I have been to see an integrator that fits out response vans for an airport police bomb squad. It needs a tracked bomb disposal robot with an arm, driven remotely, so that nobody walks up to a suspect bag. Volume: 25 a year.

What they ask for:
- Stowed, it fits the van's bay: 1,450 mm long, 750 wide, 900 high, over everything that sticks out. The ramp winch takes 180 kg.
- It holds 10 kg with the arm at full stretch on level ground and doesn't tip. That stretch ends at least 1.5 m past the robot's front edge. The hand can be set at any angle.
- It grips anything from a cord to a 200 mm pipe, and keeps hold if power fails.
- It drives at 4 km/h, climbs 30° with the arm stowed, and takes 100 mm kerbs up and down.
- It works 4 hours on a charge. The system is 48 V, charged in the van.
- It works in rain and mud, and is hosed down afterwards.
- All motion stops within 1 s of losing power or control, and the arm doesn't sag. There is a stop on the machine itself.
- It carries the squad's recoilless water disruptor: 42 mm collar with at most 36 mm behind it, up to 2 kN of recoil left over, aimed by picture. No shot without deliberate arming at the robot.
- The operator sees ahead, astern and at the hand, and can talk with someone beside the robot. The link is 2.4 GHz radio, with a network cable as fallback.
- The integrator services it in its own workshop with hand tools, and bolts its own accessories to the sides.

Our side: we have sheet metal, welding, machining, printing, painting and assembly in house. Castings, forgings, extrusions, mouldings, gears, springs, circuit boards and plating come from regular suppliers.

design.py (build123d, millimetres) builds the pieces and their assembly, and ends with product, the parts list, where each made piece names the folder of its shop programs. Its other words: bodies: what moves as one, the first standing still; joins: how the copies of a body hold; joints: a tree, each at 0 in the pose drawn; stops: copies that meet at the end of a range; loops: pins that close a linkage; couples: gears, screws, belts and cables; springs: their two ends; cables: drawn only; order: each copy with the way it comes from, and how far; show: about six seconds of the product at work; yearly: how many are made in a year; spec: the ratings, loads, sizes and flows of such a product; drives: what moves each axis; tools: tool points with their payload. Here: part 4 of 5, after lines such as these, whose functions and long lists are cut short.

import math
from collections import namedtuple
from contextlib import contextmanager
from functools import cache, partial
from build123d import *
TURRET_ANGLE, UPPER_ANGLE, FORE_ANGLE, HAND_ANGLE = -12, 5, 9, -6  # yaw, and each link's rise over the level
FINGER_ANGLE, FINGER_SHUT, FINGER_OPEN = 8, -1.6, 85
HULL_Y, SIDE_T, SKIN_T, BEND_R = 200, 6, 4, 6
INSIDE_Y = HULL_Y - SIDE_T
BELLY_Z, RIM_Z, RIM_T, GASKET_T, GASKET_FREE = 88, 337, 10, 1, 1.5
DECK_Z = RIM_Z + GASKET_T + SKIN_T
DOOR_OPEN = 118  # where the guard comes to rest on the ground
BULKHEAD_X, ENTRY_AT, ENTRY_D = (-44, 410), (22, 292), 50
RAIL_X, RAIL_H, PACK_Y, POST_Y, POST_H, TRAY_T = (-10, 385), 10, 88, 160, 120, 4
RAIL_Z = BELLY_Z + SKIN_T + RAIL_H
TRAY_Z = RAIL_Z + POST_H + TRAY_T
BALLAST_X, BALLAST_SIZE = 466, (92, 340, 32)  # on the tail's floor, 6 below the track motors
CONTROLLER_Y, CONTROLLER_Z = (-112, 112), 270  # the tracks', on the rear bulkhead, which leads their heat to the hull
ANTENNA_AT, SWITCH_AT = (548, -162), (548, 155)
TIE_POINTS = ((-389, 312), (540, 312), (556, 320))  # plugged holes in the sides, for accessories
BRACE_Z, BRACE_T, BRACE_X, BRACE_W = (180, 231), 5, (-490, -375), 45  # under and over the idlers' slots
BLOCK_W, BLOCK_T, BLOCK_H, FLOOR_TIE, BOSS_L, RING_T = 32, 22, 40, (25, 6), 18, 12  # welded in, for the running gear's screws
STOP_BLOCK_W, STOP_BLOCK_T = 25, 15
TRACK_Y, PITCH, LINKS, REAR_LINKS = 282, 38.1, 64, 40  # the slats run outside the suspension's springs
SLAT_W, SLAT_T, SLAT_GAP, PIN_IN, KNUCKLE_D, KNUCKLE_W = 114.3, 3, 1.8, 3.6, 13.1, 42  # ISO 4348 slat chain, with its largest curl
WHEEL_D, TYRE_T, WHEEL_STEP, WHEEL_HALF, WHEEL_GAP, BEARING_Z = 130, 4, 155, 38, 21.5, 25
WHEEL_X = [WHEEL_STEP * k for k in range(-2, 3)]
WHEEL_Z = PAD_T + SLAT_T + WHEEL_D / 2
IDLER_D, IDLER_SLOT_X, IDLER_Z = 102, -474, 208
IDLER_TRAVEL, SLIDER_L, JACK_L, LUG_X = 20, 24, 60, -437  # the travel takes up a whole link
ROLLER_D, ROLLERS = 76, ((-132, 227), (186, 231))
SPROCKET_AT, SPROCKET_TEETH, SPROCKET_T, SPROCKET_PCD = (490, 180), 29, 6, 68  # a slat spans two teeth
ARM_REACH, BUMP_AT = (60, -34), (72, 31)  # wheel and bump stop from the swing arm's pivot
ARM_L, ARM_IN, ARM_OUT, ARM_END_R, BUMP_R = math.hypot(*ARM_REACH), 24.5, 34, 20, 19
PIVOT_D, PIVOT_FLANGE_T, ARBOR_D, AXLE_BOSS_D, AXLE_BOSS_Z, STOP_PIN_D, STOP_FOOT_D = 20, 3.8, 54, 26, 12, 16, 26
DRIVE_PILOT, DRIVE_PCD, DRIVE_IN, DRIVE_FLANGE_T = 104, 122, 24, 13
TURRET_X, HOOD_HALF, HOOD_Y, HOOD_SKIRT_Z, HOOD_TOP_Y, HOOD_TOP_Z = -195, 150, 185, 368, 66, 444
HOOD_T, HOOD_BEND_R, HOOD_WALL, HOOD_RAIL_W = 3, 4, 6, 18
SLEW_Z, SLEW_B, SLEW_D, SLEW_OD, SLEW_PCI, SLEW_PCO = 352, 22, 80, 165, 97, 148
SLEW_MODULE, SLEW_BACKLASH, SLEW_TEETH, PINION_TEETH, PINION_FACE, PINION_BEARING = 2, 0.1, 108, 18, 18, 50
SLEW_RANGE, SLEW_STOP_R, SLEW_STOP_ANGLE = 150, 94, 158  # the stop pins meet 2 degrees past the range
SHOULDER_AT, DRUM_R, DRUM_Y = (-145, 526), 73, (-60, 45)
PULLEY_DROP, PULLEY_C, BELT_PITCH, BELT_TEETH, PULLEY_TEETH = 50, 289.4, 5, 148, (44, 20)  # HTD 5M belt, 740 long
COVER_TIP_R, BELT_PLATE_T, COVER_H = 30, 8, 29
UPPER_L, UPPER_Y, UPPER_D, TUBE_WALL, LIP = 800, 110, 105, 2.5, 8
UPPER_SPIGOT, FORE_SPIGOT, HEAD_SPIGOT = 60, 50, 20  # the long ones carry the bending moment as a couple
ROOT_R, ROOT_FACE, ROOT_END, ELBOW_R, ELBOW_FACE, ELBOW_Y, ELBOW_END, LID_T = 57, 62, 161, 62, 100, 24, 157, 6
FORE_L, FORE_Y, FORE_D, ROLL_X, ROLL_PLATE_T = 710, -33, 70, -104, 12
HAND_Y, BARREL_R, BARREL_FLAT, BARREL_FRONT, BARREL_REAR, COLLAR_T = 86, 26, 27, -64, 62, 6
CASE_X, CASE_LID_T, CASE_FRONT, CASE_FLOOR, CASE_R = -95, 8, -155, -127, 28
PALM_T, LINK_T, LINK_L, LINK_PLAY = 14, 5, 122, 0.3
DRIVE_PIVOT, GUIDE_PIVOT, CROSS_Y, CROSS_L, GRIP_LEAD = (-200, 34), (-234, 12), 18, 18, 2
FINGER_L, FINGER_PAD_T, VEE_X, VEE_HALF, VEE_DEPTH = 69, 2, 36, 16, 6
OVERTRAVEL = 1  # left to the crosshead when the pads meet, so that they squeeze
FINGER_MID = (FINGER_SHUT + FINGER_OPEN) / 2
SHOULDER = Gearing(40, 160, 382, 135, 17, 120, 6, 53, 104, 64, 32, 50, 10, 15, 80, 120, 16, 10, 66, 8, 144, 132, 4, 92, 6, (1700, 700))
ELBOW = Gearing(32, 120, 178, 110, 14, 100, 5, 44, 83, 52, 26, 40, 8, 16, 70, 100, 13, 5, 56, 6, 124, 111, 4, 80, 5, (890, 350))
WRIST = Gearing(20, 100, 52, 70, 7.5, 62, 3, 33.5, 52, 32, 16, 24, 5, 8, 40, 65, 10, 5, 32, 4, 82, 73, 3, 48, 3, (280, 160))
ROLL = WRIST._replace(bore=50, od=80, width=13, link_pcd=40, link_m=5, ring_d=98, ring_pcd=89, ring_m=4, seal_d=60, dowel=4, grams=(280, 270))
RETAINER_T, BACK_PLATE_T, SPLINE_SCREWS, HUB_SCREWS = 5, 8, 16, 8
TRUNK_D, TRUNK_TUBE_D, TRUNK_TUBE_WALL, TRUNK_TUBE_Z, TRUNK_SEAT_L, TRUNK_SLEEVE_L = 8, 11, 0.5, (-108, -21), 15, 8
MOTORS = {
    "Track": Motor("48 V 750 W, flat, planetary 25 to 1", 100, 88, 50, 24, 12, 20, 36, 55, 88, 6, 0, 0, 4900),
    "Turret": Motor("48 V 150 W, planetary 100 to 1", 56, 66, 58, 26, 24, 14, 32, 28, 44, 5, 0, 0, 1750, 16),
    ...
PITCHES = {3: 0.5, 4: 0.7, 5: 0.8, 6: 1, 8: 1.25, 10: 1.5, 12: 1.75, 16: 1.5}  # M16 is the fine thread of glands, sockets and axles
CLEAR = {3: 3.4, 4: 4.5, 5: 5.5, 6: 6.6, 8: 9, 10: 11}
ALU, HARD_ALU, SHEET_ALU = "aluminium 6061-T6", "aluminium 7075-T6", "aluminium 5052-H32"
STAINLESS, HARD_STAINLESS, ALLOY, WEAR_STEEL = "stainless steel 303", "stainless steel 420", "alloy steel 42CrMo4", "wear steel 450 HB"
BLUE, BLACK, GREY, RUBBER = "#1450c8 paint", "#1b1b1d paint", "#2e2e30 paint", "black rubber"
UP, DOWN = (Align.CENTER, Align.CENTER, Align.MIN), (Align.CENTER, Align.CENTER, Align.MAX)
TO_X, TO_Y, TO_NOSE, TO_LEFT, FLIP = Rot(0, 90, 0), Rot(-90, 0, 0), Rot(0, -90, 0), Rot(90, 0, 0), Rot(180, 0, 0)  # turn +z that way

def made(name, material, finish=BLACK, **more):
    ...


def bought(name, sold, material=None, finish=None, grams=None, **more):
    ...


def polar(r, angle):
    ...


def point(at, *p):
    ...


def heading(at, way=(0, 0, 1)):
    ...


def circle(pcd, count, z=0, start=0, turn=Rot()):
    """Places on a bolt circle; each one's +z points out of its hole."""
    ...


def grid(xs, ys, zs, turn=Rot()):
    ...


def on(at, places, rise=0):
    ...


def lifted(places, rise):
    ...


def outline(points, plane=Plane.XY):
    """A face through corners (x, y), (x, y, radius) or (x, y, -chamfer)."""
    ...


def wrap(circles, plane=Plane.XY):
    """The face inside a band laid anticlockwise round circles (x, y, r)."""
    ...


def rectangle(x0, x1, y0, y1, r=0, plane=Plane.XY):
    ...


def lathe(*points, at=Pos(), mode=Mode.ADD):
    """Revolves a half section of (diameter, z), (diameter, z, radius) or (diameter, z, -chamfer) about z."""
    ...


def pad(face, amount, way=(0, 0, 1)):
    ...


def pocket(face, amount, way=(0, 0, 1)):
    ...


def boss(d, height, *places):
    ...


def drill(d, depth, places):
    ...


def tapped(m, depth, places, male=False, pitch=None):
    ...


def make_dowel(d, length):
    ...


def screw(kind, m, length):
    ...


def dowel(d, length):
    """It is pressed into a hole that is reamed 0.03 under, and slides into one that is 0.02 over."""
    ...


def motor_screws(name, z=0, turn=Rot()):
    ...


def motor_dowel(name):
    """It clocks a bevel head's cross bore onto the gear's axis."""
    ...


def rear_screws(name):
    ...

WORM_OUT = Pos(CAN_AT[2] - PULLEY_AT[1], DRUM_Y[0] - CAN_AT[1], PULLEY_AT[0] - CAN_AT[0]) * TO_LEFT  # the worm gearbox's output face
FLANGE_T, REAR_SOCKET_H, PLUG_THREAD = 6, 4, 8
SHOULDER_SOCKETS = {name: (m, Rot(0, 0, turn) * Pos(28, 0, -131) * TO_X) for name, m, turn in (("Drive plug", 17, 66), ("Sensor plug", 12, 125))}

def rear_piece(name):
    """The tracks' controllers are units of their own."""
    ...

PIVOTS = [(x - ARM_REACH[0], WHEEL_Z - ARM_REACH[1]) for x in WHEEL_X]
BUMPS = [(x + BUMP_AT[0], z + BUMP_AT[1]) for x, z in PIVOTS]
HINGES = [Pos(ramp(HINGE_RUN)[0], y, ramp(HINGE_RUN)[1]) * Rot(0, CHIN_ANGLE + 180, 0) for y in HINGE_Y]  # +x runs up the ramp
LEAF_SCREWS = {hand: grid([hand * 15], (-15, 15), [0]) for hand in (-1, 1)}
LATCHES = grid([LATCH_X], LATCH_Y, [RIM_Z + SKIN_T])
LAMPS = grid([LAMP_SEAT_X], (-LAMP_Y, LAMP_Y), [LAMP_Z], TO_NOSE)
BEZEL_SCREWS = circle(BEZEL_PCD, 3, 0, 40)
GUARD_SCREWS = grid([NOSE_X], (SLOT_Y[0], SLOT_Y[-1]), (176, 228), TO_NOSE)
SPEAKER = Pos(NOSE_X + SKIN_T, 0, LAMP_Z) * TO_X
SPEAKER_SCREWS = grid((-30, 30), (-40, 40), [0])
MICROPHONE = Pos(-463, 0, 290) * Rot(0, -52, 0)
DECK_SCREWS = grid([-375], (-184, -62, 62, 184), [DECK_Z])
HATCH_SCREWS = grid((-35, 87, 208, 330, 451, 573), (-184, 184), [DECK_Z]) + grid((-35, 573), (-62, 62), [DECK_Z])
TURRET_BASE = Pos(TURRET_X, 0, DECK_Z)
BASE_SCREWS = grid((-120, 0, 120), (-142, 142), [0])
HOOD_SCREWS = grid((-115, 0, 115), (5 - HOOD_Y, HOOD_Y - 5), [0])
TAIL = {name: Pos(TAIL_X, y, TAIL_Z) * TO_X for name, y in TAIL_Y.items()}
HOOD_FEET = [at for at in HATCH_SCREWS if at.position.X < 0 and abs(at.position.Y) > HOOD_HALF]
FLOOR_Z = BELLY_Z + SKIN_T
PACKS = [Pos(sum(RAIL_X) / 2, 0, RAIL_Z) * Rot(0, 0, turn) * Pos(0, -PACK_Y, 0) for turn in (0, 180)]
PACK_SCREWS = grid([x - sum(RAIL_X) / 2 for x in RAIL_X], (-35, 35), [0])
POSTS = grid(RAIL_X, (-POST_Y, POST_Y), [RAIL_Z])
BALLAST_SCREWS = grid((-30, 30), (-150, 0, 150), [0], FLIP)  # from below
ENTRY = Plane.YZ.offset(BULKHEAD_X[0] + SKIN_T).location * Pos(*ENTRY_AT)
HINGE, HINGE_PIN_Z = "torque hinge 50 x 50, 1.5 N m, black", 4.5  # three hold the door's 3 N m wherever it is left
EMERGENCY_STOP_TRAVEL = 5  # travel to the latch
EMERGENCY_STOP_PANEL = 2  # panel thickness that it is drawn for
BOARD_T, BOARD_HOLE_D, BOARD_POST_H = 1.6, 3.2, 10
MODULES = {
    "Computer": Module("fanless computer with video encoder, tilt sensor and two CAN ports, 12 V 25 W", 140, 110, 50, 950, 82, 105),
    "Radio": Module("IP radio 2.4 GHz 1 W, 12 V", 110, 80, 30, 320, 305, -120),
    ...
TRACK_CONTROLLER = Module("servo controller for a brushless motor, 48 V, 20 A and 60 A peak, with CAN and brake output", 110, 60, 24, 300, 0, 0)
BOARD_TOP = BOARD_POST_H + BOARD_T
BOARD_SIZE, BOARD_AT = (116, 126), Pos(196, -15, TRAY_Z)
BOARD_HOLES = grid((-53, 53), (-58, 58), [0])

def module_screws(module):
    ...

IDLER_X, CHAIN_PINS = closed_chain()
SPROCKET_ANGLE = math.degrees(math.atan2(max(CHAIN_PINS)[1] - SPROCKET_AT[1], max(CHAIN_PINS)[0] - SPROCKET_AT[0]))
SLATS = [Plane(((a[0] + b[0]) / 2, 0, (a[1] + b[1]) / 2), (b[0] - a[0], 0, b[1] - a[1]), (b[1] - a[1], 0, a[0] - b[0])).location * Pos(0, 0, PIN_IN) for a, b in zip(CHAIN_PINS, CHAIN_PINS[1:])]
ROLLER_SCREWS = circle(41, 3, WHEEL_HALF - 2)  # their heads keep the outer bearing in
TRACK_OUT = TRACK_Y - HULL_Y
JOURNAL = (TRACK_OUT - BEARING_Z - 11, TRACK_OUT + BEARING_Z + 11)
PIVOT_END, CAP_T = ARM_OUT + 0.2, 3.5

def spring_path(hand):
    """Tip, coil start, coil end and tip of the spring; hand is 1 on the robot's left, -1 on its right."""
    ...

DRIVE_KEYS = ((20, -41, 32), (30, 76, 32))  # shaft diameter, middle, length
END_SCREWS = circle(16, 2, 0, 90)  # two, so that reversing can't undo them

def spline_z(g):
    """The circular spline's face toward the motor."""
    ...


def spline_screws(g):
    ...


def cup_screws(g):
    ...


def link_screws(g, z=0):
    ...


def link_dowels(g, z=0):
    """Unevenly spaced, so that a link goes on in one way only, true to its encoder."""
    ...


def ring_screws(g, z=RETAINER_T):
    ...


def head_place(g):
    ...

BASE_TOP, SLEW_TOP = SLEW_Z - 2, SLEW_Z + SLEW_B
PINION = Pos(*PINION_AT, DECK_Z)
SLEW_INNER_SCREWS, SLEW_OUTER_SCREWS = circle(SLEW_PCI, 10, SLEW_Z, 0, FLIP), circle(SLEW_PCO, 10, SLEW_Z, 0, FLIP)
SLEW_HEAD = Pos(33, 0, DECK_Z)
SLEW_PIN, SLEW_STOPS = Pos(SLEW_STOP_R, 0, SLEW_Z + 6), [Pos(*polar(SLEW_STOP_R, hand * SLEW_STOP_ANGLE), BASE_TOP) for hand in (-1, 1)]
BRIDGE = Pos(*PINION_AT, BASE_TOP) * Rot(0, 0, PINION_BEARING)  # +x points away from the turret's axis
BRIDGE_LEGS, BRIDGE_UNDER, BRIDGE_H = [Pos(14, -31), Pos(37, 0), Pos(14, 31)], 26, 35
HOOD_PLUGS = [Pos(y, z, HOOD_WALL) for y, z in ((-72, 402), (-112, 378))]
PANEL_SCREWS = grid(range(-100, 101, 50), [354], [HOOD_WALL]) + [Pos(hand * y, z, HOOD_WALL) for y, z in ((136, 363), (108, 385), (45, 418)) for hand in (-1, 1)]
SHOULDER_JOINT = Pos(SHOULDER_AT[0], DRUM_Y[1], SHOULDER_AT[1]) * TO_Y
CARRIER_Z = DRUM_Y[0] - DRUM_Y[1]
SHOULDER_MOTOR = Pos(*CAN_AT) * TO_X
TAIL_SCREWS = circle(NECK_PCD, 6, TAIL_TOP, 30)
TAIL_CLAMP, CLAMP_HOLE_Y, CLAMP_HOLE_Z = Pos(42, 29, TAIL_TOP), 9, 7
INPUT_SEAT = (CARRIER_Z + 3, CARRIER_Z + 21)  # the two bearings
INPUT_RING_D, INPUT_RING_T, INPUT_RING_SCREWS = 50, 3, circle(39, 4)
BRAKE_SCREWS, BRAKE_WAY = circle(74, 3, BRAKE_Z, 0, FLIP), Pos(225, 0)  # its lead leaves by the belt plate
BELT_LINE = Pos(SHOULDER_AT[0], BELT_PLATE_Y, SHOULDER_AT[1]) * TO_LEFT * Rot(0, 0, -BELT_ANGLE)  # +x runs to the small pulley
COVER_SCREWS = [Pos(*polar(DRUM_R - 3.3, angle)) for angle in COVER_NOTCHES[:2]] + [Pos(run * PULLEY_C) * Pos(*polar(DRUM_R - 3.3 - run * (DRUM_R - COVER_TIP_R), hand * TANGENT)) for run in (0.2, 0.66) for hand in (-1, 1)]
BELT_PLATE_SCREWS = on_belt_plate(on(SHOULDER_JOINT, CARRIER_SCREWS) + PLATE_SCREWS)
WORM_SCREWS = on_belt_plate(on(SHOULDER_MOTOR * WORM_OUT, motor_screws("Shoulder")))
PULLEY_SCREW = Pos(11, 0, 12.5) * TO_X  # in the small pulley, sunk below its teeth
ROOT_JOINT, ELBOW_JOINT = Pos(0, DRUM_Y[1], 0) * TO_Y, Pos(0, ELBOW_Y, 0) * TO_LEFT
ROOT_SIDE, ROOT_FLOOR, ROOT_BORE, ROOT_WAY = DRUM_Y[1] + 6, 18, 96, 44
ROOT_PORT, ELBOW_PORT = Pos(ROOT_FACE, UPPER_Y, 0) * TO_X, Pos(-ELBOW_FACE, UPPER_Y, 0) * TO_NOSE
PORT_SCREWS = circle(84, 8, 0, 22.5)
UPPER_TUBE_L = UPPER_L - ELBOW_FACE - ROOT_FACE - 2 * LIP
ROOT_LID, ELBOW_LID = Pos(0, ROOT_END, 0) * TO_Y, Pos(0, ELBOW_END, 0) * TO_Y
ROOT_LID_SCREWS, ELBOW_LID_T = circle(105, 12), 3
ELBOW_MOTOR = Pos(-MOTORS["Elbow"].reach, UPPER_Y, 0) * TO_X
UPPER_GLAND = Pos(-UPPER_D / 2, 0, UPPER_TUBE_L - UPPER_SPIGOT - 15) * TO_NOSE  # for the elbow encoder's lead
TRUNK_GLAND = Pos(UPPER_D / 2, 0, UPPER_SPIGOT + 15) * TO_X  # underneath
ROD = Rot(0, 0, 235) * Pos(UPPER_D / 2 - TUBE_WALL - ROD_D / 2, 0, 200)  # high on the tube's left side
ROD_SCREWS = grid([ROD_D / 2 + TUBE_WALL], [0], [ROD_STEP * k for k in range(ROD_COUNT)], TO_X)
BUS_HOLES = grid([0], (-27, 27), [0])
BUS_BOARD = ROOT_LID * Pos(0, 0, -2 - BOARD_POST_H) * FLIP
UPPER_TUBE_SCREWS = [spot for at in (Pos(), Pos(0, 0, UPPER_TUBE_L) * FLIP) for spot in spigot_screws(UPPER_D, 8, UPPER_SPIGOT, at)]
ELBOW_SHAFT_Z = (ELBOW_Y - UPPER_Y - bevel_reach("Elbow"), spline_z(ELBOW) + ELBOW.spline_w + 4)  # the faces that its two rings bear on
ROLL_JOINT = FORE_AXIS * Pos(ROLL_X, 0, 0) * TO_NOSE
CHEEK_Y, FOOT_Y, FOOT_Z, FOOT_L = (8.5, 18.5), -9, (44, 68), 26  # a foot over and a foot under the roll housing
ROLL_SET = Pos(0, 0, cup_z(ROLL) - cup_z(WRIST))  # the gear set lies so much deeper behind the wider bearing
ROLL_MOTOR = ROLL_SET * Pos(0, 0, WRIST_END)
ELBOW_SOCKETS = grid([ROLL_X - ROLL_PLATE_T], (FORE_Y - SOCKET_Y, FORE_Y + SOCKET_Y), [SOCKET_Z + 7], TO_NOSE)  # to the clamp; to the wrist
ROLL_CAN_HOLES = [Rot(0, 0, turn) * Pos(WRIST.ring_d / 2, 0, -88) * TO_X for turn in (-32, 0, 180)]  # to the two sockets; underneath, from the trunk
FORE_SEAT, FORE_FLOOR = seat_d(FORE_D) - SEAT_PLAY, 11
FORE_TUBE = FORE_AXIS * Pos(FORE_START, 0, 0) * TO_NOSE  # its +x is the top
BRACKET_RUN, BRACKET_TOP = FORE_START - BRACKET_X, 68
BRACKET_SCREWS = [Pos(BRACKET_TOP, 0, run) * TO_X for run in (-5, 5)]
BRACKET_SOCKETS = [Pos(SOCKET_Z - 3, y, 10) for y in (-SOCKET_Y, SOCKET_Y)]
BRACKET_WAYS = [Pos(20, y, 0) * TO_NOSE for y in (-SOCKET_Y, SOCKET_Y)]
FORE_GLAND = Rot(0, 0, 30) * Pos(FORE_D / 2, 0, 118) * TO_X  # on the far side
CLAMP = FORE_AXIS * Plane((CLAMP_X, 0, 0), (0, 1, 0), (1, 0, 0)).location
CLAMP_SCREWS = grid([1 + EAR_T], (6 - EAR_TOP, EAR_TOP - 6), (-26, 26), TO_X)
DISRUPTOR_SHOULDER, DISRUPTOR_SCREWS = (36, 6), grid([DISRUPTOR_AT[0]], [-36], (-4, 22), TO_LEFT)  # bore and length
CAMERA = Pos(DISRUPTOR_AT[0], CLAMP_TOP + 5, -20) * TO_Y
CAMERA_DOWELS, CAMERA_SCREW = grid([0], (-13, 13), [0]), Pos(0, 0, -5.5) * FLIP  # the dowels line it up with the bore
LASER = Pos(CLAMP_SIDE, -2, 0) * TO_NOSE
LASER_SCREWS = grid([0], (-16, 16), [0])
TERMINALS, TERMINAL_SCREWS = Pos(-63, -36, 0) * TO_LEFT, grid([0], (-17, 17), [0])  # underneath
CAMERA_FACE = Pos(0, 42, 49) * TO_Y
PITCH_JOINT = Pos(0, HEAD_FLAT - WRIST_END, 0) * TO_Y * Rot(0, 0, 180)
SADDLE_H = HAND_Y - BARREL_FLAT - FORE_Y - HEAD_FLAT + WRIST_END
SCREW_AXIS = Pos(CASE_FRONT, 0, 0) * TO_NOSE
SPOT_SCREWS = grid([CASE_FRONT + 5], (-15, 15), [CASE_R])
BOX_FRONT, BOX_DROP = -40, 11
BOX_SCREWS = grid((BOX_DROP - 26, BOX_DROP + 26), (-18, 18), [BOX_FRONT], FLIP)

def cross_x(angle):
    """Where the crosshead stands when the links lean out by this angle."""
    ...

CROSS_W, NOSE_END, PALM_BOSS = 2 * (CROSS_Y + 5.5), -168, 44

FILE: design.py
@made("Palm", HARD_ALU)
def make_palm():
    with BuildPart() as palm:
        half = [(NOSE_END, 27, 3), (NOSE_END - 20, 43, 10), (DRIVE_PIVOT[0] - 12, 43, 10), (GUIDE_PIVOT[0] - 10, 19, 8)]
        pad(outline([(p[0], -p[1], *p[2:]) for p in half] + half[::-1], Plane.XY.offset(-PALM_T / 2)), PALM_T)
        boss(PALM_BOSS, CASE_FRONT - NOSE_END, SCREW_AXIS)
        pocket(rectangle(cross_x(FINGER_OPEN) - CROSS_L / 2, cross_x(FINGER_SHUT) + CROSS_L / 2 + OVERTRAVEL, -CROSS_W / 2 - 0.1, CROSS_W / 2 + 0.1, 3.2, Plane.XY.offset(-PALM_T / 2)), PALM_T)
        drill(6.1, PALM_T, [Pos(x, hand * y, PALM_T / 2) for x, y in (DRIVE_PIVOT, GUIDE_PIVOT) for hand in (-1, 1)])
        for d, depth in ((26, 2), (20, 7), (11, 30)):
            drill(d, depth, [SCREW_AXIS * FLIP])
        drill(4, 16, on(SCREW_AXIS, circle(34, 4, 0, 45, FLIP)))
    return palm.part

@made("Crosshead", "phosphor bronze", "bronze", threads=tapped(10, CROSS_L, [Pos(CROSS_L / 2, 0, 0) * TO_X], pitch=GRIP_LEAD))
def make_crosshead():
    with BuildPart() as head:
        pad(rectangle(-CROSS_L / 2, CROSS_L / 2, -CROSS_W / 2, CROSS_W / 2, 3.5, Plane.XY.offset(-PALM_T / 2)), PALM_T)
        drill(10, CROSS_L, [Pos(CROSS_L / 2, 0, 0) * TO_X])
        drill(5.97, PALM_T, grid([0], (-CROSS_Y, CROSS_Y), [PALM_T / 2]))
    return head.part


bought("Crosshead pin", "hardened dowel pin ISO 8734, 6 x 24", "bearing steel", "ground steel")(partial(make_dowel, 6, 24))


def link_holes():
    drill(6, LINK_T, grid((0, LINK_L), [0], [LINK_T / 2]))


@made("Drive link", WEAR_STEEL, GREY)
def make_drive_link():
    """x along the link; its slotted lever points inward."""
    under, lever = Plane.XY.offset(-LINK_T / 2), lambda r: polar(r, 90 + FINGER_MID)
    with BuildPart() as link:
        pad(wrap([(0, 0, 9), (LINK_L, 0, 6.5)], under), LINK_T)
        pad(wrap([(0, 0, 9), (*lever(23.2), 6.5)], under), LINK_T)
        pocket(wrap([(*lever(15.5), 3.15), (*lever(23.2), 3.15)], under), LINK_T)
        for x0, r0, x1, r1 in ((24, 3.5, 60, 3.2), (74, 3.2, 108, 3)):  # windows
            pocket(wrap([(x0, 0, r0), (x1, 0, r1)], under), LINK_T)
        link_holes()
    return link.part


@made("Guide link", HARD_ALU, GREY)
def make_guide_link():
    with BuildPart() as link:
        pad(wrap([(0, 0, 6.5), (LINK_L, 0, 6.5)], Plane.XY.offset(-LINK_T / 2)), LINK_T)
        link_holes()
    return link.part


LINK_TOP = PALM_T / 2 + LINK_PLAY + LINK_T


@made("Link pin", HARD_STAINLESS, "stainless steel")
def make_link_pin():
    with BuildPart() as pin:
        groove = [(6.03, -LINK_TOP - 0.8), (5.7, -LINK_TOP - 0.8), (5.7, -LINK_TOP), (6.03, -LINK_TOP)]
        lathe((0, -LINK_TOP - 2.5), (6.03, -LINK_TOP - 2.5, -0.6), *groove, (6.03, LINK_TOP), (11, LINK_TOP), (11, LINK_TOP + 4, -1), (0, LINK_TOP + 4))
    return pin.part


FINGER_FACE = FINGER_PAD_T - GUIDE_PIVOT[1] - LINK_L * math.sin(math.radians(FINGER_SHUT))
FINGER_HEEL = (GUIDE_PIVOT[0] - DRIVE_PIVOT[0], DRIVE_PIVOT[1] - GUIDE_PIVOT[1])
VEE = [(VEE_X - VEE_HALF, FINGER_FACE), (VEE_X, FINGER_FACE + VEE_DEPTH, 3), (VEE_X + VEE_HALF, FINGER_FACE)]  # it keeps a pipe from twisting
VEE_ANGLE = math.degrees(math.atan2(VEE_DEPTH, VEE_HALF))
FINGER_PADS = [Pos(VEE_X + hand * run, FINGER_FACE + rise) * Rot(0, 0, -hand * lean) * TO_LEFT for hand in (-1, 1) for run, rise, lean in ((VEE_HALF / 2, VEE_DEPTH / 2, VEE_ANGLE), (VEE_HALF + 8, 0, 0))]


@made("Finger", HARD_ALU, GREY)
def make_finger():
    """x toward the tip from the guide link's pin, y outward."""
    heel_x, heel_y = FINGER_HEEL
    with BuildPart() as finger:
        pad(outline([(-6, FINGER_FACE, 5), *VEE, (FINGER_L, FINGER_FACE, 1.5), (FINGER_L, FINGER_FACE + 16, 4), (22, FINGER_FACE + 18, 20), (heel_x + 4, heel_y + 9, 8), (heel_x - 15, heel_y, 6)], Plane.XY.offset(-PALM_T / 2)), PALM_T)
        drill(6.1, PALM_T, [Pos(0, 0, PALM_T / 2), Pos(*FINGER_HEEL, PALM_T / 2)])
    return finger.part


@made("Finger pad", "rubber NR", RUBBER)
def make_finger_pad():
    with BuildPart() as grip:
        pad(rectangle(-PALM_T / 2, PALM_T / 2, -PALM_T / 2, PALM_T / 2, 1), FINGER_PAD_T)
    return grip.part


@made("Camera box", ALU)
def make_camera_box():
    """z = 0 is the grip motor's rear face; x points down."""
    with BuildPart() as box:
        pad(rectangle(BOX_DROP - 31, BOX_DROP + 31, -23, 23, 6, Plane.XY.offset(BOX_FRONT)), 19 - BOX_FRONT)
        front = Plane.XY.offset(BOX_FRONT)
        for x, y in ((28.5, 14), (22, 20.5)):  # the corners stay for the lid's screws
            pocket(rectangle(BOX_DROP - x, BOX_DROP + x, -y, y, 6.5, front), -4 - BOX_FRONT)
            pocket(rectangle(17.5, BOX_DROP + x, -y, y, 6.5, front), 16 - BOX_FRONT)
        drill(MOTORS["Grip"].d + 0.1, 19, [Pos(0, 0, 19)])
        drill(CLEAR[4], 4, circle(18, 2))
        drill(7, 23, [Pos(30, 0, 19)])
        drill(10.5, 4, [Pos()])  # for the controller's socket, which is reached under the lid
        drill(3, 10, BOX_SCREWS)
    return box.part


@made("Camera box lid", SHEET_ALU)
def make_camera_box_lid():
    with BuildPart() as lid:
        pad(rectangle(BOX_DROP - 31, BOX_DROP + 31, -23, 23, 6, Plane.XY.offset(BOX_FRONT - 3)), 3)
        drill(14, 3, [Pos(BOX_DROP, 0, BOX_FRONT)])
        drill(CLEAR[3], 3, lifted(BOX_SCREWS, 3))
    return lid.part


@bought("Gripper camera", "sealed miniature camera, 12 V 1.5 W", "aluminium", "black plastic", 30)
def make_gripper_camera():
    with BuildPart() as camera:
        Box(26, 26, 20, align=UP)
        lathe((0, -2), (9, -2.5), (10, -3.5), (13.8, -3.5), (13.8, 0), (0, 0))
    return camera.part


@bought("Spot lamp", "LED spot lamp with foot, 12 V 3 W, 18 mm", "aluminium", BLACK, 45)
def make_spot_lamp():
    with BuildPart() as lamp:
        lathe((0, 0), (17, 0, -1), (17, 40), (20, 42), (20, 56, -1), (14, 56), (14, 54), (0, 54), at=Pos(-172, 0, CASE_R + 5) * TO_NOSE)
        pad(outline([(-185, -6), (-165, -6), (CASE_FRONT, -20), (CASE_FRONT + 10, -20), (CASE_FRONT + 10, -11), (CASE_FRONT + 2, -9), (CASE_FRONT + 2, 9), (CASE_FRONT + 10, 11), (CASE_FRONT + 10, 20), (CASE_FRONT, 20), (-165, 6), (-185, 6)], Plane.XY.offset(CASE_R)), 3)
        drill(CLEAR[3], 3, lifted(SPOT_SCREWS, 3))
    return lamp.part


# ======== Assembly: every copy with its place, its body and its step

PLACES, BODIES, JOINS = {}, {"hull": []}, []
ORDER, BENCHES = [], []
JOINTS, COUPLES, STOPS, LOOPS, SPRINGS, DRIVES = [], [], [], [], [], []
ABOVE, BELOW = (0, 0, 1), (0, 0, -1)
# "glue" is retaining compound on shafts and seats, whose key or flat carries the torque, and adhesive elsewhere.
# Keys are tight in their seats by their tolerance, and drawn at their nominal size
# Screws without a lock nut take thread locker; the arm's lids and spigots, and all that passes the dry bay's walls, take
# sealing compound. Neither is drawn or listed


def step(copies_put, way, travel, **more):
    (BENCHES[-1] if BENCHES else ORDER).append({"put": copies_put, "from": way, "travel": travel, **more})


@contextmanager
def bench(name, way, travel):
    """What is fitted inside is built aside, and then put in as one."""
    BENCHES.append([])
    yield
    ORDER.append({"group": name, "steps": BENCHES.pop()})
    step([f"@{name}"], way, travel)


def place(name, at, body):
    PLACES.setdefault(name, []).append(at)
    copy = f"{name}-{len(PLACES[name])}"
    BODIES.setdefault(body, []).append(copy)
    return copy


def fit(name, at, body="hull", way=ABOVE, travel=60, join=None):
    """One copy, which comes from the way given in its own coordinates."""
    copy = place(name, at, body)
    step([copy], heading(at, way), travel)
    if join:
        JOINS.extend([copy, other, join[0]] for other in join[1:])
    return copy


def fit_inside(name, at, inward):
    """A nut or screw on the hull's inner wall, brought in by the open nose or hatch."""
    ORDER.append({"put": [place(name, at, "hull")], "path": [heading(at, (0, 0, 55)), inward]})


def fit_all(name, places, body="hull", travel=60):
    """Copies that come each from its own +z; those from one side go in one step."""
    copies_put = [place(name, at, body) for at in places]
    for way in dict.fromkeys(heading(at) for at in places):
        step([copy for copy, at in zip(copies_put, places) if heading(at) == way], way, travel)
    return copies_put


def screws(kind, m, length, places, body="hull"):
    return fit_all(screw(kind, m, length), places, body, length + 8)


def fit_bearing(name, at, inner, outer, way=ABOVE, travel=40, shaft=None, seat=None):
    rings = [place(f"{name} inner ring", at, inner), place(f"{name} outer ring", at, outer)]
    step(rings, heading(at, way), travel)
    JOINS.extend([ring, other, "press"] for ring, other in zip(rings, (shaft, seat)) if other)
    return rings


def fit_motor(name, at, body, rotor, shaft_at=Pos(), way=BELOW, travel=60):
    parts = ["motor", rear_piece(name)] + ["brake"] * bool(MOTORS[name].brake)
    copies_put = [place(f"{name} {part}", at, body) for part in parts] + [place(f"{name} motor shaft", at * shaft_at, rotor)]
    step(copies_put, heading(at, way), travel)
    return [copies_put[0], copies_put[-1]]


def fit_dowels(d, length, places, body, seat):
    """Each place is the end that goes in first."""
    JOINS.extend([pin, seat, "press"] for pin in fit_all(dowel(d, length), places, body, length + 8))


def fit_cap(at, body):
    fit("End cap", at, body, travel=20)
    screws("Sunk", 5, 12, [at * rise(CAP_T)], body)


def fit_socket(at, body="hull", mate="Plug"):
    step([place("Socket", at, body), place(mate, at, body)], heading(at), 20)


def hinge(name, parent, at, way=ABOVE, moves=None, **more):
    JOINTS.append({"name": name, "type": "hinge", "on": parent, "moves": moves or name, "at": point(at), "axis": heading(at, way), **more})


def drive(joint, motor, rated, peak, speed, brake=True):
    DRIVES.append({"joint": joint, "by": motor, "rated": rated, "peak": peak, "speed": speed, "brake": brake})


def flank(hand, x, z, out=0):
    """On the hull's left (-1) or right (1) side, with +z outward."""
    return Pos(x, hand * (HULL_Y + out), z) * (TO_Y if hand > 0 else TO_LEFT)


def rise(z):
    return Pos(0, 0, z)


# ---- Hull; all seams are TIG fillet welds
BELLY = fit("Belly plate", Pos())
WALLS = [fit(name, Plane.YZ.offset(x).location, way=(0, 1, 0), travel=280, join=("weld", BELLY)) for name, x in zip(("Front bulkhead", "Rear bulkhead"), BULKHEAD_X)]
for x in RAIL_X:
    fit("Battery rail", Pos(x, 0, RAIL_Z), travel=260, join=("weld", BELLY))
for x, z in PIVOTS:  # the side plates are bolted to the blocks while they are welded
    blocks = [fit("Pivot block", Pos(x, hand * (INSIDE_Y - BLOCK_T / 2) + BLOCK_T / 2, z) * TO_LEFT, way=(0, 1, 0), travel=260, join=("weld", BELLY)) for hand in (-1, 1)]
    fit("Floor tie", Pos(x, 0, FLOOR_Z), travel=260, join=("weld", BELLY, *blocks))
for x, z in BUMPS:
    for hand in (-1, 1):
        fit("Stop block", Pos(x, hand * (INSIDE_Y - STOP_BLOCK_T / 2) + STOP_BLOCK_T / 2, z) * TO_LEFT, way=(0, 1, 0), travel=260, join=("weld", BELLY))
SIDES = []
for k, hand in enumerate((-1, 1), 1):
    with bench(f"side {k}", (0, hand, 0), 80):
        SIDES.append(fit("Side plate", Pos(0, hand * (HULL_Y - SIDE_T / 2) + SIDE_T / 2, 0) * TO_LEFT))
        fit("Tension lug", flank(hand, LUG_X, IDLER_Z, -SIDE_T - 10) * TO_X, way=(1, 0, 0), join=("weld", SIDES[-1]))
        for name, spot in [("Drive ring", SPROCKET_AT)] + [("Tapped boss", spot) for spot in ROLLERS]:
            fit(name, flank(hand, *spot, -SIDE_T) * FLIP, travel=30, join=("weld", SIDES[-1]))
    JOINS.extend([SIDES[-1], other, "weld"] for other in [BELLY, *WALLS] + [f"{name} block-{2 * n + k}" for name in ("Pivot", "Stop") for n in range(len(PIVOTS))])
    screws("Button", 5, 6, [flank(hand, *spot) for spot in TIE_POINTS])
for z in BRACE_Z:
    fit("Nose brace", rise(z), way=(-1, 0, 0), travel=200, join=("weld", *SIDES))
fit("Deck frame", Pos(), join=("weld", BELLY, WALLS[0], *SIDES))
fit("Stop guard", TAIL["stop"], join=("weld", BELLY))
fit("Cable entry", ENTRY, travel=20, join=("press", WALLS[0]))
fit("Ballast", Pos(BALLAST_X, 0, FLOOR_Z), travel=260)
screws("Sunk", 5, 16, on(Pos(BALLAST_X, 0, BELLY_Z), BALLAST_SCREWS))


# ---- Running gear
def fit_wheel(name, joint, at, parent, axle, tyres=False):
    centre = at * rise(TRACK_OUT)
    with bench(joint, heading(at), 90):
        wheel = fit(name, centre, joint)
        fit("Wheel spacer", centre * rise(-BEARING_Z), parent, travel=70)
        for hand in (-1, 1):
            fit_bearing("Wheel bearing", centre * rise(hand * (BEARING_Z + 5.5) - 5.5), parent, joint, (0, 0, hand), seat=wheel)
            if tyres:
                fit("Tyre", centre * rise(hand * 30), joint, (0, 0, hand), 30, ("glue", wheel))
    fit("Hub cap", at * rise(JOURNAL[1]), parent, travel=20)
    screws("Cap", 6, 16, [at * rise(JOURNAL[1] + 3)], parent)
    hinge(joint, parent, centre, heading(centre.inverse(), (0, -1, 0)))
    return f"Tyre-{len(PLACES['Tyre'])}" if tyres else wheel


def bump_angle():
    """How far a swing arm rises before its upper edge meets the bump sleeve."""
    between = math.atan2(*BUMP_AT[::-1]) - math.atan2(*ARM_REACH[::-1])
    taper = math.asin((ARBOR_D / 2 - ARM_END_R) / ARM_L)
    return round(math.degrees(between + taper - math.asin((ARBOR_D / 2 + BUMP_R) / math.hypot(*BUMP_AT))), 1)


for hand, name in ((-1, "left"), (1, "right")):
    track, riders = f"{name} track", []
    at, seated = flank(hand, *SPROCKET_AT), Rot(0, 0, -hand * SPROCKET_ANGLE)
    turned = at * seated
    with bench(f"{name} drive", heading(at), 230):
        housing = fit("Drive housing", at)
        with bench(f"{name} drive shaft", heading(at, BELOW), 130):
            shaft = fit("Drive shaft", turned, track)
            fit_bearing("Drive bearing", at * rise(4) * FLIP, track, "hull", BELOW, 120, shaft)
            fit("Key 6x32", turned * rise(DRIVE_KEYS[0][1]), track, (1, 0, 0), 20, ("press", shaft))
        fit("Drive spacer", at * rise(4), track, travel=100)
        fit_bearing("Drive bearing", at * rise(31), track, "hull", travel=80, shaft=shaft, seat=housing)
        fit("Drive seal", at * rise(48), join=("press", housing))
        fit("Key 8x32", turned * rise(DRIVE_KEYS[1][1]), track, (1, 0, 0), 20, ("press", shaft))
        motor = fit_motor("Track", at * rise(-DRIVE_IN), "hull", track, seated)
        screws("Cap", 6, 45, on(at, motor_screws("Track", DRIVE_FLANGE_T)))
    screws("Cap", 8, 30, on(at, circle(DRIVE_PCD, 6, DRIVE_FLANGE_T)))
    with bench(f"{name} sprocket", heading(at), 70):
        fit("Sprocket hub", turned, track)
        rims = [fit("Sprocket", turned * rise(TRACK_OUT + 8), track, travel=30), fit("Sprocket", turned * rise(TRACK_OUT - 8 - SPROCKET_T), track, BELOW, 30)]
        screws("Cap", 6, 35, on(turned, circle(SPROCKET_PCD, 6, TRACK_OUT + 8 + SPROCKET_T)), track)
        fit_all("Lock nut M6", on(turned, circle(SPROCKET_PCD, 6, TRACK_OUT - 8 - SPROCKET_T, 0, FLIP)), track, 20)
    fit("Shaft washer", turned * rise(97), track, travel=20)
    screws("Cap", 6, 16, on(turned, END_SCREWS, 102), track)
    hinge(track, "hull", at, (0, 0, -hand))
    drive(track, motor, 45, 150, 900)

    for k, (pivot, bump) in enumerate(zip(PIVOTS, BUMPS), 1):
        arm, at, stop_at = f"{name} arm {k}", flank(hand, *pivot), flank(hand, *bump)
        axle_at = flank(hand, WHEEL_X[k - 1], WHEEL_Z)
        pin = fit("Stop pin", stop_at, travel=30)
        fit("Pivot pin", at, travel=40)
        with bench(arm, heading(at), 50):
            lever = fit("Swing arm", at * Rot(0, 0, -hand * math.degrees(math.atan2(*ARM_REACH[::-1]))), arm)
            fit("Pivot bush", at * rise(ARM_OUT - 30), arm, travel=40, join=("press", lever))
            axle = fit("Wheel axle", axle_at, arm, travel=30)
            spring = fit(f"{name.title()} spring", at, way=BELOW, travel=40)
        fit_cap(at * rise(PIVOT_END), "hull")
        sleeve = fit("Bump sleeve", stop_at * rise(ARM_IN), travel=20, join=("glue", pin))
        hinge(arm, "hull", at, (0, 0, -hand), range=[0, bump_angle()], holds_by="load")  # it droops below 0 as far as the chain lets it
        STOPS.append({"joint": arm, "at": bump_angle(), "between": [lever, sleeve]})
        tips = spring_path(-hand)
        SPRINGS.append({"copy": spring, "from": ["hull", point(at, *tips[0])], "to": [arm, point(at, *tips[-1])]})
        riders.append((f"{name} wheel {k}", fit_wheel("Road wheel", f"{name} wheel {k}", axle_at, arm, axle, tyres=True)))

    for k, spot in enumerate(ROLLERS, 1):
        at = flank(hand, *spot)
        fit("Roller base", at, travel=20)
        axle = fit("Stub axle", at, travel=50)
        riders.append((f"{name} roller {k}", fit_wheel("Return roller", f"{name} roller {k}", at, "hull", axle)))
        fit_all("Flange screw M3x6", on(at, ROLLER_SCREWS, TRACK_OUT), f"{name} roller {k}", 14)

    at = flank(hand, IDLER_X, IDLER_Z)
    fit("Idler plate", at, travel=20)
    fit("Idler slider", at * rise(-SIDE_T - 15), way=BELOW, travel=20)
    axle = fit("Stub axle", at, travel=50)
    jack = flank(hand, IDLER_X + SLIDER_L / 2, IDLER_Z, -SIDE_T - 10) * TO_X
    fit_inside("Nut M8", flank(hand, LUG_X + 15, IDLER_Z, -SIDE_T - 10) * TO_X, (0, -hand * 50, 0))
    fit_inside("Jack screw", jack * rise(JACK_L), (0, -hand * 50, 0))
    riders.append((f"{name} idler", fit_wheel("Idler", f"{name} idler", at, "hull", axle)))

    # The chain is laid round the wheels and closed with its last pin; the pads are bonded to its slats.
    at = Pos(0, hand * TRACK_Y, 0)
    chain = place("Track chain", at, "hull")
    ORDER.append({"put": [chain], "in_place": "wound"})
    JOINS.extend([tread, chain, "glue"] for tread in fit_all("Track pad", on(at, SLATS, SLAT_T), travel=12))
    COUPLES.extend({"follows": joint, "drive": track, "between": [rider, rims[k % 2]], "belt": chain} for k, (joint, rider) in enumerate(riders))

# ---- Supply and electronics
CONTROLLERS = [Plane.YZ.offset(BULKHEAD_X[1] + SKIN_T).location * Pos(y, CONTROLLER_Z) for y in CONTROLLER_Y]
for at in CONTROLLERS:
    ORDER.append({"put": [place("Track controller", at, "hull")], "path": [(20, 0, 0), (0, -0.1 * at.position.Y, 0), (0, 0, 110)]})
    for spot in on(at, module_screws(TRACK_CONTROLLER), 2):
        fit_inside(screw("Cap", 4, 6), spot, (0, -0.3 * spot.position.Y, 0))
for at in PACKS:
    fit("Battery pack", at, travel=260)
    screws("Cap", 6, 12, on(at, PACK_SCREWS, 4))
fit_all("Tray post", POSTS, travel=260)
with bench("tray", ABOVE, 140):
    fit("Electronics tray", Pos())
    for name, spec in MODULES.items():
        fit(name, Pos(spec.x, spec.y, TRAY_Z))
        screws("Cap", 4, 6, on(Pos(spec.x, spec.y, TRAY_Z), module_screws(spec), 2))
    fit_all("Board post", on(BOARD_AT, BOARD_HOLES))
    fit("Safety board", BOARD_AT * rise(BOARD_POST_H))
    screws("Cap", 3, 6, on(BOARD_AT, BOARD_HOLES, BOARD_TOP))
screws("Cap", 6, 12, lifted(POSTS, POST_H + TRAY_T))
at = TAIL["stop"]
step([place("Stop button body", at, "hull"), place("Stop button head", at, "stop button")], heading(at), 60)
fit("Stop button nut", at * rise(EMERGENCY_STOP_PANEL - SKIN_T), way=BELOW, travel=20)
fit("Stop button contacts", at, way=BELOW, travel=20)
JOINTS.append({"name": "stop button", "type": "slide", "on": "hull", "moves": "stop button", "at": point(at), "axis": heading(at, BELOW), "range": [0, EMERGENCY_STOP_TRAVEL]})
fit("Arming switch", TAIL["key"], travel=40)
fit("Vent", TAIL["vent"], travel=20)
for name in ("tether", "charge"):
    fit_socket(TAIL[name], mate="Socket cap")
fit("Headlight", TAIL["camera"])
fit("Lamp bezel", TAIL["camera"], travel=20)
screws("Cap", 3, 8, on(TAIL["camera"], BEZEL_SCREWS, 3.5))

# ---- Deck and nose
fit("Turret deck", Pos())
screws("Sunk", 4, 12, DECK_SCREWS)
with bench("door", (-0.7071, 0, 0.7071), 150):
    door = fit("Nose door", Pos(), "door")
    fit("Speaker", SPEAKER, "door", travel=20)
    screws("Cap", 3, 6, on(SPEAKER, SPEAKER_SCREWS, 3), "door")
    fit("Microphone", MICROPHONE * rise(-5), "door", travel=20, join=("glue", door))
    fit("Nose guard", Pos(), "door", way=(-1, 0, 0))
    screws("Button", 4, 8, lifted(GUARD_SCREWS, 3), "door")
    for at in LAMPS:
        fit("Headlight", at, "door")
        fit("Lamp bezel", at, "door", travel=20)
        screws("Cap", 3, 16, on(at, BEZEL_SCREWS, 3.5), "door")
    JOINS.extend([plate, door, "glue"] for plate in fit_all("Latch plate", LATCHES, "door", 20))
for at in HINGES:
    step([place("Hull leaf", at, "hull"), place("Door leaf", at, "door")], heading(at), 20)
    for hand, body in ((-1, "hull"), (1, "door")):
        screws("Sunk", 4, 8, on(at, LEAF_SCREWS[hand], 4), body)
UNSCREWED = {f"latch {k}": 360 * 18 for k in range(1, len(LATCHES) + 1)}
for (name, turn), at in zip(UNSCREWED.items(), lifted(LATCHES, SKIN_T)):
    fit("Latch screw", at, name, travel=30)
    JOINTS.append({"name": name, "type": "screw", "on": "hull", "moves": name, "at": point(at), "axis": ABOVE, "pitch": PITCHES[6], "range": [0, turn], "comes_out": True})
hinge("door", "hull", Pos(*point(HINGES[1], 0, 0, HINGE_PIN_Z)), (0, -1, 0), range=[0, DOOR_OPEN], after=UNSCREWED, holds_by=["Hull leaf-2", "Door leaf-2"])
# The packs are charged in place. For service the lid comes off with the arm swung aside, the packs' plugs are pulled, and the tray lifts out.
fit("Hatch gasket", Pos())
JOINS.extend([washer, "Deck frame-1", "glue"] for washer in fit_all("Washer M5", lifted(HATCH_SCREWS, RIM_Z - DECK_Z), travel=10))
fit("Hatch lid", Pos())
screws("Sunk", 4, 10, [at for at in HATCH_SCREWS if at not in HOOD_FEET])
fit_all("Hood foot", HOOD_FEET, travel=20)
screws("Cap", 4, 25, lifted(HOOD_FEET, 15))
fit("Main switch", Pos(*SWITCH_AT, DECK_Z))

# ---- The arm's frames
BASE = Pos(TURRET_X, 0, 0)
TURRET = BASE * Rot(0, 0, TURRET_ANGLE)
UPPER = TURRET * Pos(SHOULDER_AT[0], 0, SHOULDER_AT[1]) * Rot(0, -UPPER_ANGLE, 0)
ELBOW_AT = UPPER * Pos(UPPER_L, 0, 0)
FORE = ELBOW_AT * Rot(0, UPPER_ANGLE + FORE_ANGLE, 0)
HEAD = FORE * Pos(-FORE_L, FORE_Y, 0) * TO_X
HAND = FORE * Pos(-FORE_L, HAND_Y, 0) * Rot(0, HAND_ANGLE - FORE_ANGLE, 0)

# ---- Turret
with bench("turret", ABOVE, 220):
    plate = fit("Turret plate", BASE)
    fit("Turret encoder head", BASE * SLEW_HEAD * rise(1), join=("glue", plate))
    fit_dowels(10, 14, on(BASE, SLEW_STOPS, -7), "hull", plate)
    meshed = Rot(0, 0, PINION_BEARING + (PINION_BEARING - TURRET_ANGLE - 180 / SLEW_TEETH) * SLEW_TEETH / PINION_TEETH)
    motor = fit_motor("Turret", BASE * PINION, "hull", "turret pinion", meshed)
    screws("Sunk", 5, 16, on(BASE * PINION, motor_screws("Turret", BASE_TOP - DECK_Z)))
    with bench("slewing ring", ABOVE, 60):
        neck = fit("Turret neck", TURRET, "turret")
        fit("Turret encoder ring", BASE * rise(SLEW_TOP + 3), "turret", BELOW, 20, ("glue", neck))
        gear = fit("Turret gear", TURRET, "turret", BELOW, 30)
        fit_dowels(10, 22, [TURRET * SLEW_PIN * rise(15) * FLIP], "turret", gear)
        step([place("Slewing ring inner", BASE, "hull"), place("Slewing ring outer", TURRET, "turret")], BELOW, 40)
        screws("Cap", 5, 30, on(TURRET, SLEW_OUTER_SCREWS, -5.4), "turret")
    screws("Sunk", 5, 25, on(BASE, SLEW_INNER_SCREWS, SLEW_Z - DECK_Z))
    pinion = fit("Turret pinion", BASE * PINION * meshed, "turret pinion", travel=40, join=("glue", motor[1]))
    with bench("pinion bridge", ABOVE, 50):
        bridge = fit("Pinion bridge", BASE * BRIDGE)
        fit_bearing("Pinion bearing", BASE * BRIDGE * rise(BRIDGE_UNDER), "turret pinion", "hull", BELOW, seat=bridge)
    screws("Cap", 6, 35, on(BASE * BRIDGE, BRIDGE_LEGS, BRIDGE_H - 7.5))
screws("Cap", 8, 25, on(TURRET_BASE, BASE_SCREWS, BASE_TOP - DECK_Z))
hinge("turret", "hull", BASE * rise(SLEW_Z), range=[-SLEW_RANGE - TURRET_ANGLE, SLEW_RANGE - TURRET_ANGLE])
hinge("turret pinion", "hull", BASE * PINION)
COUPLES.append({"follows": "turret pinion", "drive": "turret", "ratio": -SLEW_TEETH / PINION_TEETH, "between": [pinion, gear]})
drive("turret", motor, 150, 200, 15)
with bench("hood", ABOVE, 140):
    roof = fit("Hood roof", BASE)
    rails = [fit("Hood rail", BASE * Rot(0, 0, turn), way=BELOW, join=("weld", roof)) for turn in (0, 180)]
    front, back = BASE * Rot(0, 0, 180) * Plane.YZ.offset(HOOD_HALF - HOOD_WALL).location, BASE * Plane.YZ.offset(HOOD_HALF - HOOD_WALL).location
    fit("Hood front", front, join=("weld", roof, *rails))
    fit("Hood back", back, join=("weld", roof, *rails))
    fit("Hood panel", front, travel=20)
    screws("Button", 3, 6, on(front, PANEL_SCREWS, 1.5))
    for at in HOOD_PLUGS:
        fit_socket(back * at)
screws("Cap", 5, 25, on(TURRET_BASE, HOOD_SCREWS, 10))
fit("Turret seal", BASE * rise(HOOD_TOP_Z - 0.6), "turret", travel=30, join=("press", neck))


# ---- Strain wave joints
def fit_cup(size, g, turned, link, travel):
    cup = fit(f"{size} flexspline", turned, link, BELOW, travel)
    screws("Cap", g.boss_m, {10: 25, 8: 20, 5: 16}[g.boss_m], on(turned, cup_screws(g)), link)
    return cup


def fit_output(size, g, at, turned, housing, body, link, group, with_cup=False):
    """The hub with its dowels, bearing and encoder, from the output side; turned is the joint's frame as the link stands."""
    with bench(group, heading(at), 50 + g.length * with_cup):
        hub = fit(f"{size} hub", turned, link)
        fit_dowels(g.dowel, 4 * g.dowel, on(turned, link_dowels(g), -2 * g.dowel), link, hub)
        fit(f"{size} encoder ring", turned * rise(-g.width - 5), link, join=("glue", hub))
        fit_bearing(f"{size} bearing", at * rise(-g.width), link, body, shaft=hub)
        cup = with_cup and fit_cup(size, g, turned, link, 30)
    fit("Encoder head", at * head_place(g), body, travel=40, join=("glue", housing))
    return cup


def fit_retainer(size, g, at, body):
    ring = fit(f"{size} retainer", at, body, travel=20)
    screws("Sunk", g.ring_m, 4 * g.ring_m, on(at, ring_screws(g)), body)
    fit(f"{size} seal", at * rise(0.7), body, travel=20, join=("press", ring))


def fit_gear(size, g, at, turned, body, link, travel):
    fit(f"{size} circular spline", at, body, BELOW, travel)
    return fit_cup(size, g, turned, link, travel + g.length)


def end_screw(g, at, body):
    fit(f"Flange screw M{g.shaft // 2}x10", at, body, travel=40)


def fit_wave(size, g, at, body, way, travel):
    """The wave generator, screwed onto its input shaft."""
    with bench(f"{size.lower()} wave generator", heading(at, way), travel):
        fit(f"{size} input shaft", at, body)
        wave = fit(f"{size} wave generator", at, body, travel=30)
        end_screw(g, at * rise(spline_z(g) + g.spline_w + 4), body)
    return wave


def gear_joint(joint, g, at, parent, way, limits, wave, cup, **more):
    hinge(joint, parent, at, way, range=limits, **more)
    hinge(f"{joint} input", parent, at * rise(spline_z(g)), way)
    COUPLES.append({"follows": f"{joint} input", "drive": joint, "ratio": -g.ratio, "between": [wave, cup], "unit": True})


# ---- Shoulder
at, turned, line = TURRET * SHOULDER_JOINT, UPPER * ROOT_JOINT, TURRET * BELT_LINE
housing = fit("Shoulder housing", TURRET, "turret")
screws("Cap", 8, 45, on(TURRET, TAIL_SCREWS, -9), "turret")
fit("Twin clamp", TURRET * TAIL_CLAMP, "turret", travel=20)
screws("Cap", 4, 20, [TURRET * TAIL_CLAMP * rise(2 * CLAMP_HOLE_Z)], "turret")
fit_output("Shoulder", SHOULDER, at, turned, housing, "turret", "shoulder", "shoulder hub")
fit_retainer("Shoulder", SHOULDER, at, "turret")
cup = fit_gear("Shoulder", SHOULDER, at, turned, "turret", "shoulder", 60)
with bench("shoulder input", heading(at, BELOW), 70):
    carrier = fit("Input carrier", at, "turret")
    for k in (0, 1):
        fit_bearing("Input bearing", at * rise(INPUT_SEAT[0] + 9 * k), "shoulder input", "turret", seat=carrier)
    fit("Input bearing ring", at * rise(INPUT_SEAT[1]), "turret", travel=20)
    screws("Sunk", 3, 10, on(at, INPUT_RING_SCREWS, INPUT_SEAT[1] + INPUT_RING_T), "turret")
    shaft = fit("Shoulder input shaft", at, "shoulder input", travel=70)
    wave = fit("Shoulder wave generator", at, "shoulder input", travel=40, join=("glue", shaft))
screws("Cap", 6, 40, on(at, spline_screws(SHOULDER), 10), "turret")
step([place("Input brake stator", at, "turret"), place("Input brake rotor", at, "shoulder input")], heading(at, BELOW), 60)
screws("Sunk", 4, 30, on(at, BRAKE_SCREWS), "turret")
with bench("belt plate", heading(line), 110):
    plate = fit("Belt plate", line, "turret")
    fit("Cable sleeve", line * BRAKE_WAY * rise(-BELT_PLATE_T), "turret", travel=20, join=("press", plate))
    with bench("shoulder motor", heading(line, BELOW), 50):
        motor = fit_motor("Shoulder", TURRET * SHOULDER_MOTOR, "turret", "shoulder motor", WORM_OUT)
        fit("Shoulder motor can", TURRET * SHOULDER_MOTOR, "turret", BELOW, 170)
        screws("Sunk", 4, 12, on(TURRET * SHOULDER_MOTOR, rear_screws("Shoulder"), 5), "turret")
    screws("Button", 5, 12, on(line, WORM_SCREWS, -3), "turret")
screws("Sunk", 5, 20, on(line, BELT_PLATE_SCREWS), "turret")
for name, (_, spot) in SHOULDER_SOCKETS.items():
    fit(name, TURRET * SHOULDER_MOTOR * spot, "turret", travel=16)
seat = at * rise(CARRIER_Z - BELT_PLATE_T) * FLIP
large = fit("Large pulley", seat, "shoulder input", travel=45)
fit_cap(seat * rise(22), "shoulder input")
seat = TURRET * SHOULDER_MOTOR * WORM_OUT * rise(BELT_PLATE_T)
small = fit("Small pulley", seat, "shoulder motor", travel=45)
fit("Pulley screw", seat * PULLEY_SCREW, "shoulder motor", travel=20)
belt = place("Belt", line, "turret")
ORDER.append({"put": [belt], "in_place": "wound"})
fit("Belt cover", line, "turret")

screws("Cap", 3, 18, on(line, COVER_SCREWS, COVER_H - 17), "turret")
gear_joint("shoulder", SHOULDER, at, "turret", BELOW, [0, 210], wave, cup)
hinge("shoulder motor", "turret", line * Pos(PULLEY_C, 0))
COUPLES.append({"follows": "shoulder motor", "drive": "shoulder input", "between": [small, large], "belt": belt})
drive("shoulder", motor, SHOULDER.torque, 630, 10)  # at full reach and payload, speeding up in half a second adds 21 N m to the 380 that it holds

# ---- Upper arm
root_joint, lid, tube = turned, UPPER * ROOT_LID, UPPER * ROOT_PORT * rise(LIP)
at, turned = ELBOW_AT * ELBOW_JOINT, FORE * ELBOW_JOINT
with bench("upper arm", heading(lid), 150):
    fit("Upper arm root", UPPER, "shoulder")
    fit("Upper tube end", UPPER * ROOT_PORT, "shoulder", travel=20)
    screws("Cap", 6, 20, on(UPPER * ROOT_PORT, PORT_SCREWS, LIP + 2), "shoulder")
    with bench("upper tube", heading(tube), UPPER_SPIGOT + 20):
        pipe = fit("Upper tube", tube, "shoulder")
        fit("Cable rod", tube * ROD, "shoulder", travel=UPPER_TUBE_L)
        screws("Button", 3, 8, on(tube * ROD, ROD_SCREWS), "shoulder")
        for spot in (UPPER_GLAND, TRUNK_GLAND):
            fit("Grommet", tube * spot, "shoulder", travel=20, join=("press", pipe))
    with bench("elbow", heading(tube), 220):
        housing = fit("Elbow housing", ELBOW_AT, "shoulder")
        fit("Elbow circular spline", at, "shoulder", BELOW, 100)
        screws("Cap", 5, 25, on(at, spline_screws(ELBOW)), "shoulder")
        mount, middle = ELBOW_AT * ELBOW_MOTOR, at * rise(ELBOW_Y - UPPER_Y)
        fit_dowels(3, 12, [mount * motor_dowel("Elbow") * rise(6.5) * FLIP], "shoulder", housing)
        motor = fit_motor("Elbow", mount, "shoulder", "elbow input", mount.inverse() * middle, travel=130)
        screws("Cap", 4, 14, on(mount, motor_screws("Elbow", -FLANGE_T, FLIP)), "shoulder")
        with bench("elbow wave generator", heading(at), 120):
            shaft = fit("Elbow input shaft", at, "elbow input")
            wave = fit("Elbow wave generator", at, "elbow input", travel=30)
            fit("Retaining ring", at * rise(ELBOW_SHAFT_Z[1]), "elbow input", travel=10, join=("snap", shaft))
        fit("Retaining ring", at * rise(ELBOW_SHAFT_Z[0]) * FLIP, "elbow input", travel=40, join=("snap", shaft))
        cup = fit_output("Elbow", ELBOW, at, turned, housing, "shoulder", "elbow", "elbow hub", with_cup=True)
        fit("Trunk tube", turned * rise(TRUNK_TUBE_Z[0]), "elbow", travel=120, join=("glue", "Elbow hub-1"))
        fit("Trunk sleeve", turned * rise(TRUNK_TUBE_Z[1]), "elbow", travel=35, join=("press", "Elbow hub-1"))
        fit_retainer("Elbow", ELBOW, at, "shoulder")
        fit("Upper tube end", ELBOW_AT * ELBOW_PORT, "shoulder", travel=180)
        screws("Cap", 6, 20, on(ELBOW_AT * ELBOW_PORT, PORT_SCREWS, LIP + 2), "shoulder")
    screws("Button", 6, 8, on(tube, UPPER_TUBE_SCREWS), "shoulder")
    fit("Elbow cheek", FORE, "elbow", (0, -1, 0), 30)
    screws("Cap", 6, 25, on(turned, link_screws(ELBOW, ELBOW_Y - CHEEK_Y[0] - 6.5)), "elbow")
screws("Cap", 8, 35, on(root_joint, link_screws(SHOULDER, ROOT_FLOOR)), "shoulder")
with bench("root lid", heading(lid), 50):
    fit("Root lid", lid, "shoulder")
    posts = [lid * spot * rise(-2) * FLIP for spot in BUS_HOLES]
    fit_all("Board post", posts, "shoulder", 20)
    fit("Arm bus board", UPPER * BUS_BOARD, "shoulder", travel=20)
    screws("Cap", 3, 6, lifted(posts, BOARD_TOP), "shoulder")
screws("Cap", 3, 10, on(lid, ROOT_LID_SCREWS, LID_T - 3.5), "shoulder")
gear_joint("elbow", ELBOW, at, "shoulder", BELOW, [0, 270], wave, cup, after={"shoulder": 90})
drive("elbow", motor, ELBOW.torque, 300, 17)

# ---- Forearm
UNFOLDED = {"elbow": 90}  # the forearm lifts off the upper arm before the wrist's axes turn
at, gear_at = FORE * ROLL_JOINT, FORE * ROLL_JOINT * ROLL_SET
BENCHES.append([])  # forearm, wrist and gripper are built aside
with bench("forearm roll", ABOVE, 20):
    housing = fit("Roll housing", at, "elbow")
    fit_output("Roll", ROLL, at, at, housing, "elbow", "forearm roll", "roll hub")
    plate = fit("Roll plate", FORE, "elbow", (-1, 0, 0), 40)
    screws("Sunk", ROLL.ring_m, 20, on(at, ring_screws(ROLL, ROLL_PLATE_T)), "elbow")
    fit("Roll seal", at * rise(ROLL_PLATE_T - 4.5), "elbow", travel=20, join=("press", plate))
    cup = fit_gear("Wrist", WRIST, gear_at, gear_at, "elbow", "forearm roll", 30)
    with bench("roll motor", heading(at, BELOW), 40):
        fit("Roll motor plate", gear_at, "elbow")
        motor = fit_motor("Roll", at * ROLL_MOTOR, "elbow", "forearm roll input")
        screws("Sunk", 3, 12, on(at * ROLL_MOTOR, motor_screws("Roll", BACK_PLATE_T - 1)), "elbow")
        wave = fit("Wrist wave generator", gear_at, "forearm roll input", travel=30, join=("glue", motor[1]))
    screws("Cap", 3, 18, on(at, spline_screws(ROLL), BACK_PLATE_T - 3.5), "elbow")
    can = fit("Roll motor can", at * ROLL_MOTOR, "elbow", BELOW, 160)
    screws("Sunk", 4, 12, on(at * ROLL_MOTOR, rear_screws("Roll"), 5), "elbow")
    for spot in ROLL_CAN_HOLES:
        fit("Grommet", at * ROLL_MOTOR * spot, "elbow", travel=20, join=("press", can))
    for spot in ELBOW_SOCKETS:
        fit_socket(FORE * spot, "elbow")
gear_joint("forearm roll", ROLL, at, "elbow", ABOVE, [-170, 170], wave, cup, after=UNFOLDED)
drive("forearm roll", motor, ROLL.torque, 100, 30)
body, tube = "forearm roll", FORE * FORE_TUBE
fit("Forearm tube end", at, body, travel=30)
screws("Cap", ROLL.link_m, 25, on(at, link_screws(ROLL, FORE_FLOOR)), body)
pipe = fit("Forearm tube", tube, body, travel=FORE_SPIGOT + 20)
fit("Grommet", tube * FORE_GLAND, body, travel=20, join=("press", pipe))
bracket = tube * rise(BRACKET_RUN)
with bench("plug bracket", heading(bracket, (1, 0, 0)), 30):
    block = fit("Plug bracket", bracket, body)
    for spot in BRACKET_WAYS:
        fit("Cable sleeve", bracket * spot * rise(-22.5), body, travel=20, join=("press", block))
screws("Cap", 3, 35, on(bracket, BRACKET_SCREWS, -1.5), body)
for spot in BRACKET_SOCKETS:
    fit_socket(bracket * spot, body)
at = FORE * CLAMP
jaws = [fit("Camera clamp", at, body, (-1, 0, 0)), fit("Clamp cap", at, body, (1, 0, 0), 36)]
screws("Cap", 6, 20, on(at, CLAMP_SCREWS), body)
JOINS.extend([jaw, pipe, "clamp"] for jaw in jaws)
for spot in DISRUPTOR_SCREWS:
    fit("Set screw", at * spot, body, travel=10)
camera, laser = at * CAMERA, at * LASER
fit_dowels(3, 12, on(camera, CAMERA_DOWELS, -7.5), body, jaws[0])
fit("Aiming camera", camera, body, travel=30)
fit(screw("Cap", 6, 16), camera * CAMERA_SCREW, body, travel=80)
fit("Lamp bezel", camera * CAMERA_FACE, body, travel=20)
screws("Cap", 3, 10, on(camera * CAMERA_FACE, BEZEL_SCREWS, 3.5), body)
fit("Aiming laser", laser, body, travel=30)
screws("Cap", 3, 8, on(laser, LASER_SCREWS, 4), body)
fit("Firing terminals", at * TERMINALS, body, travel=20)
screws("Cap", 3, 8, on(at * TERMINALS, TERMINAL_SCREWS, 2), body)

# ---- Wrist
at, turned = HEAD * PITCH_JOINT, HAND * Pos(0, -BARREL_FLAT - SADDLE_H, 0) * TO_Y
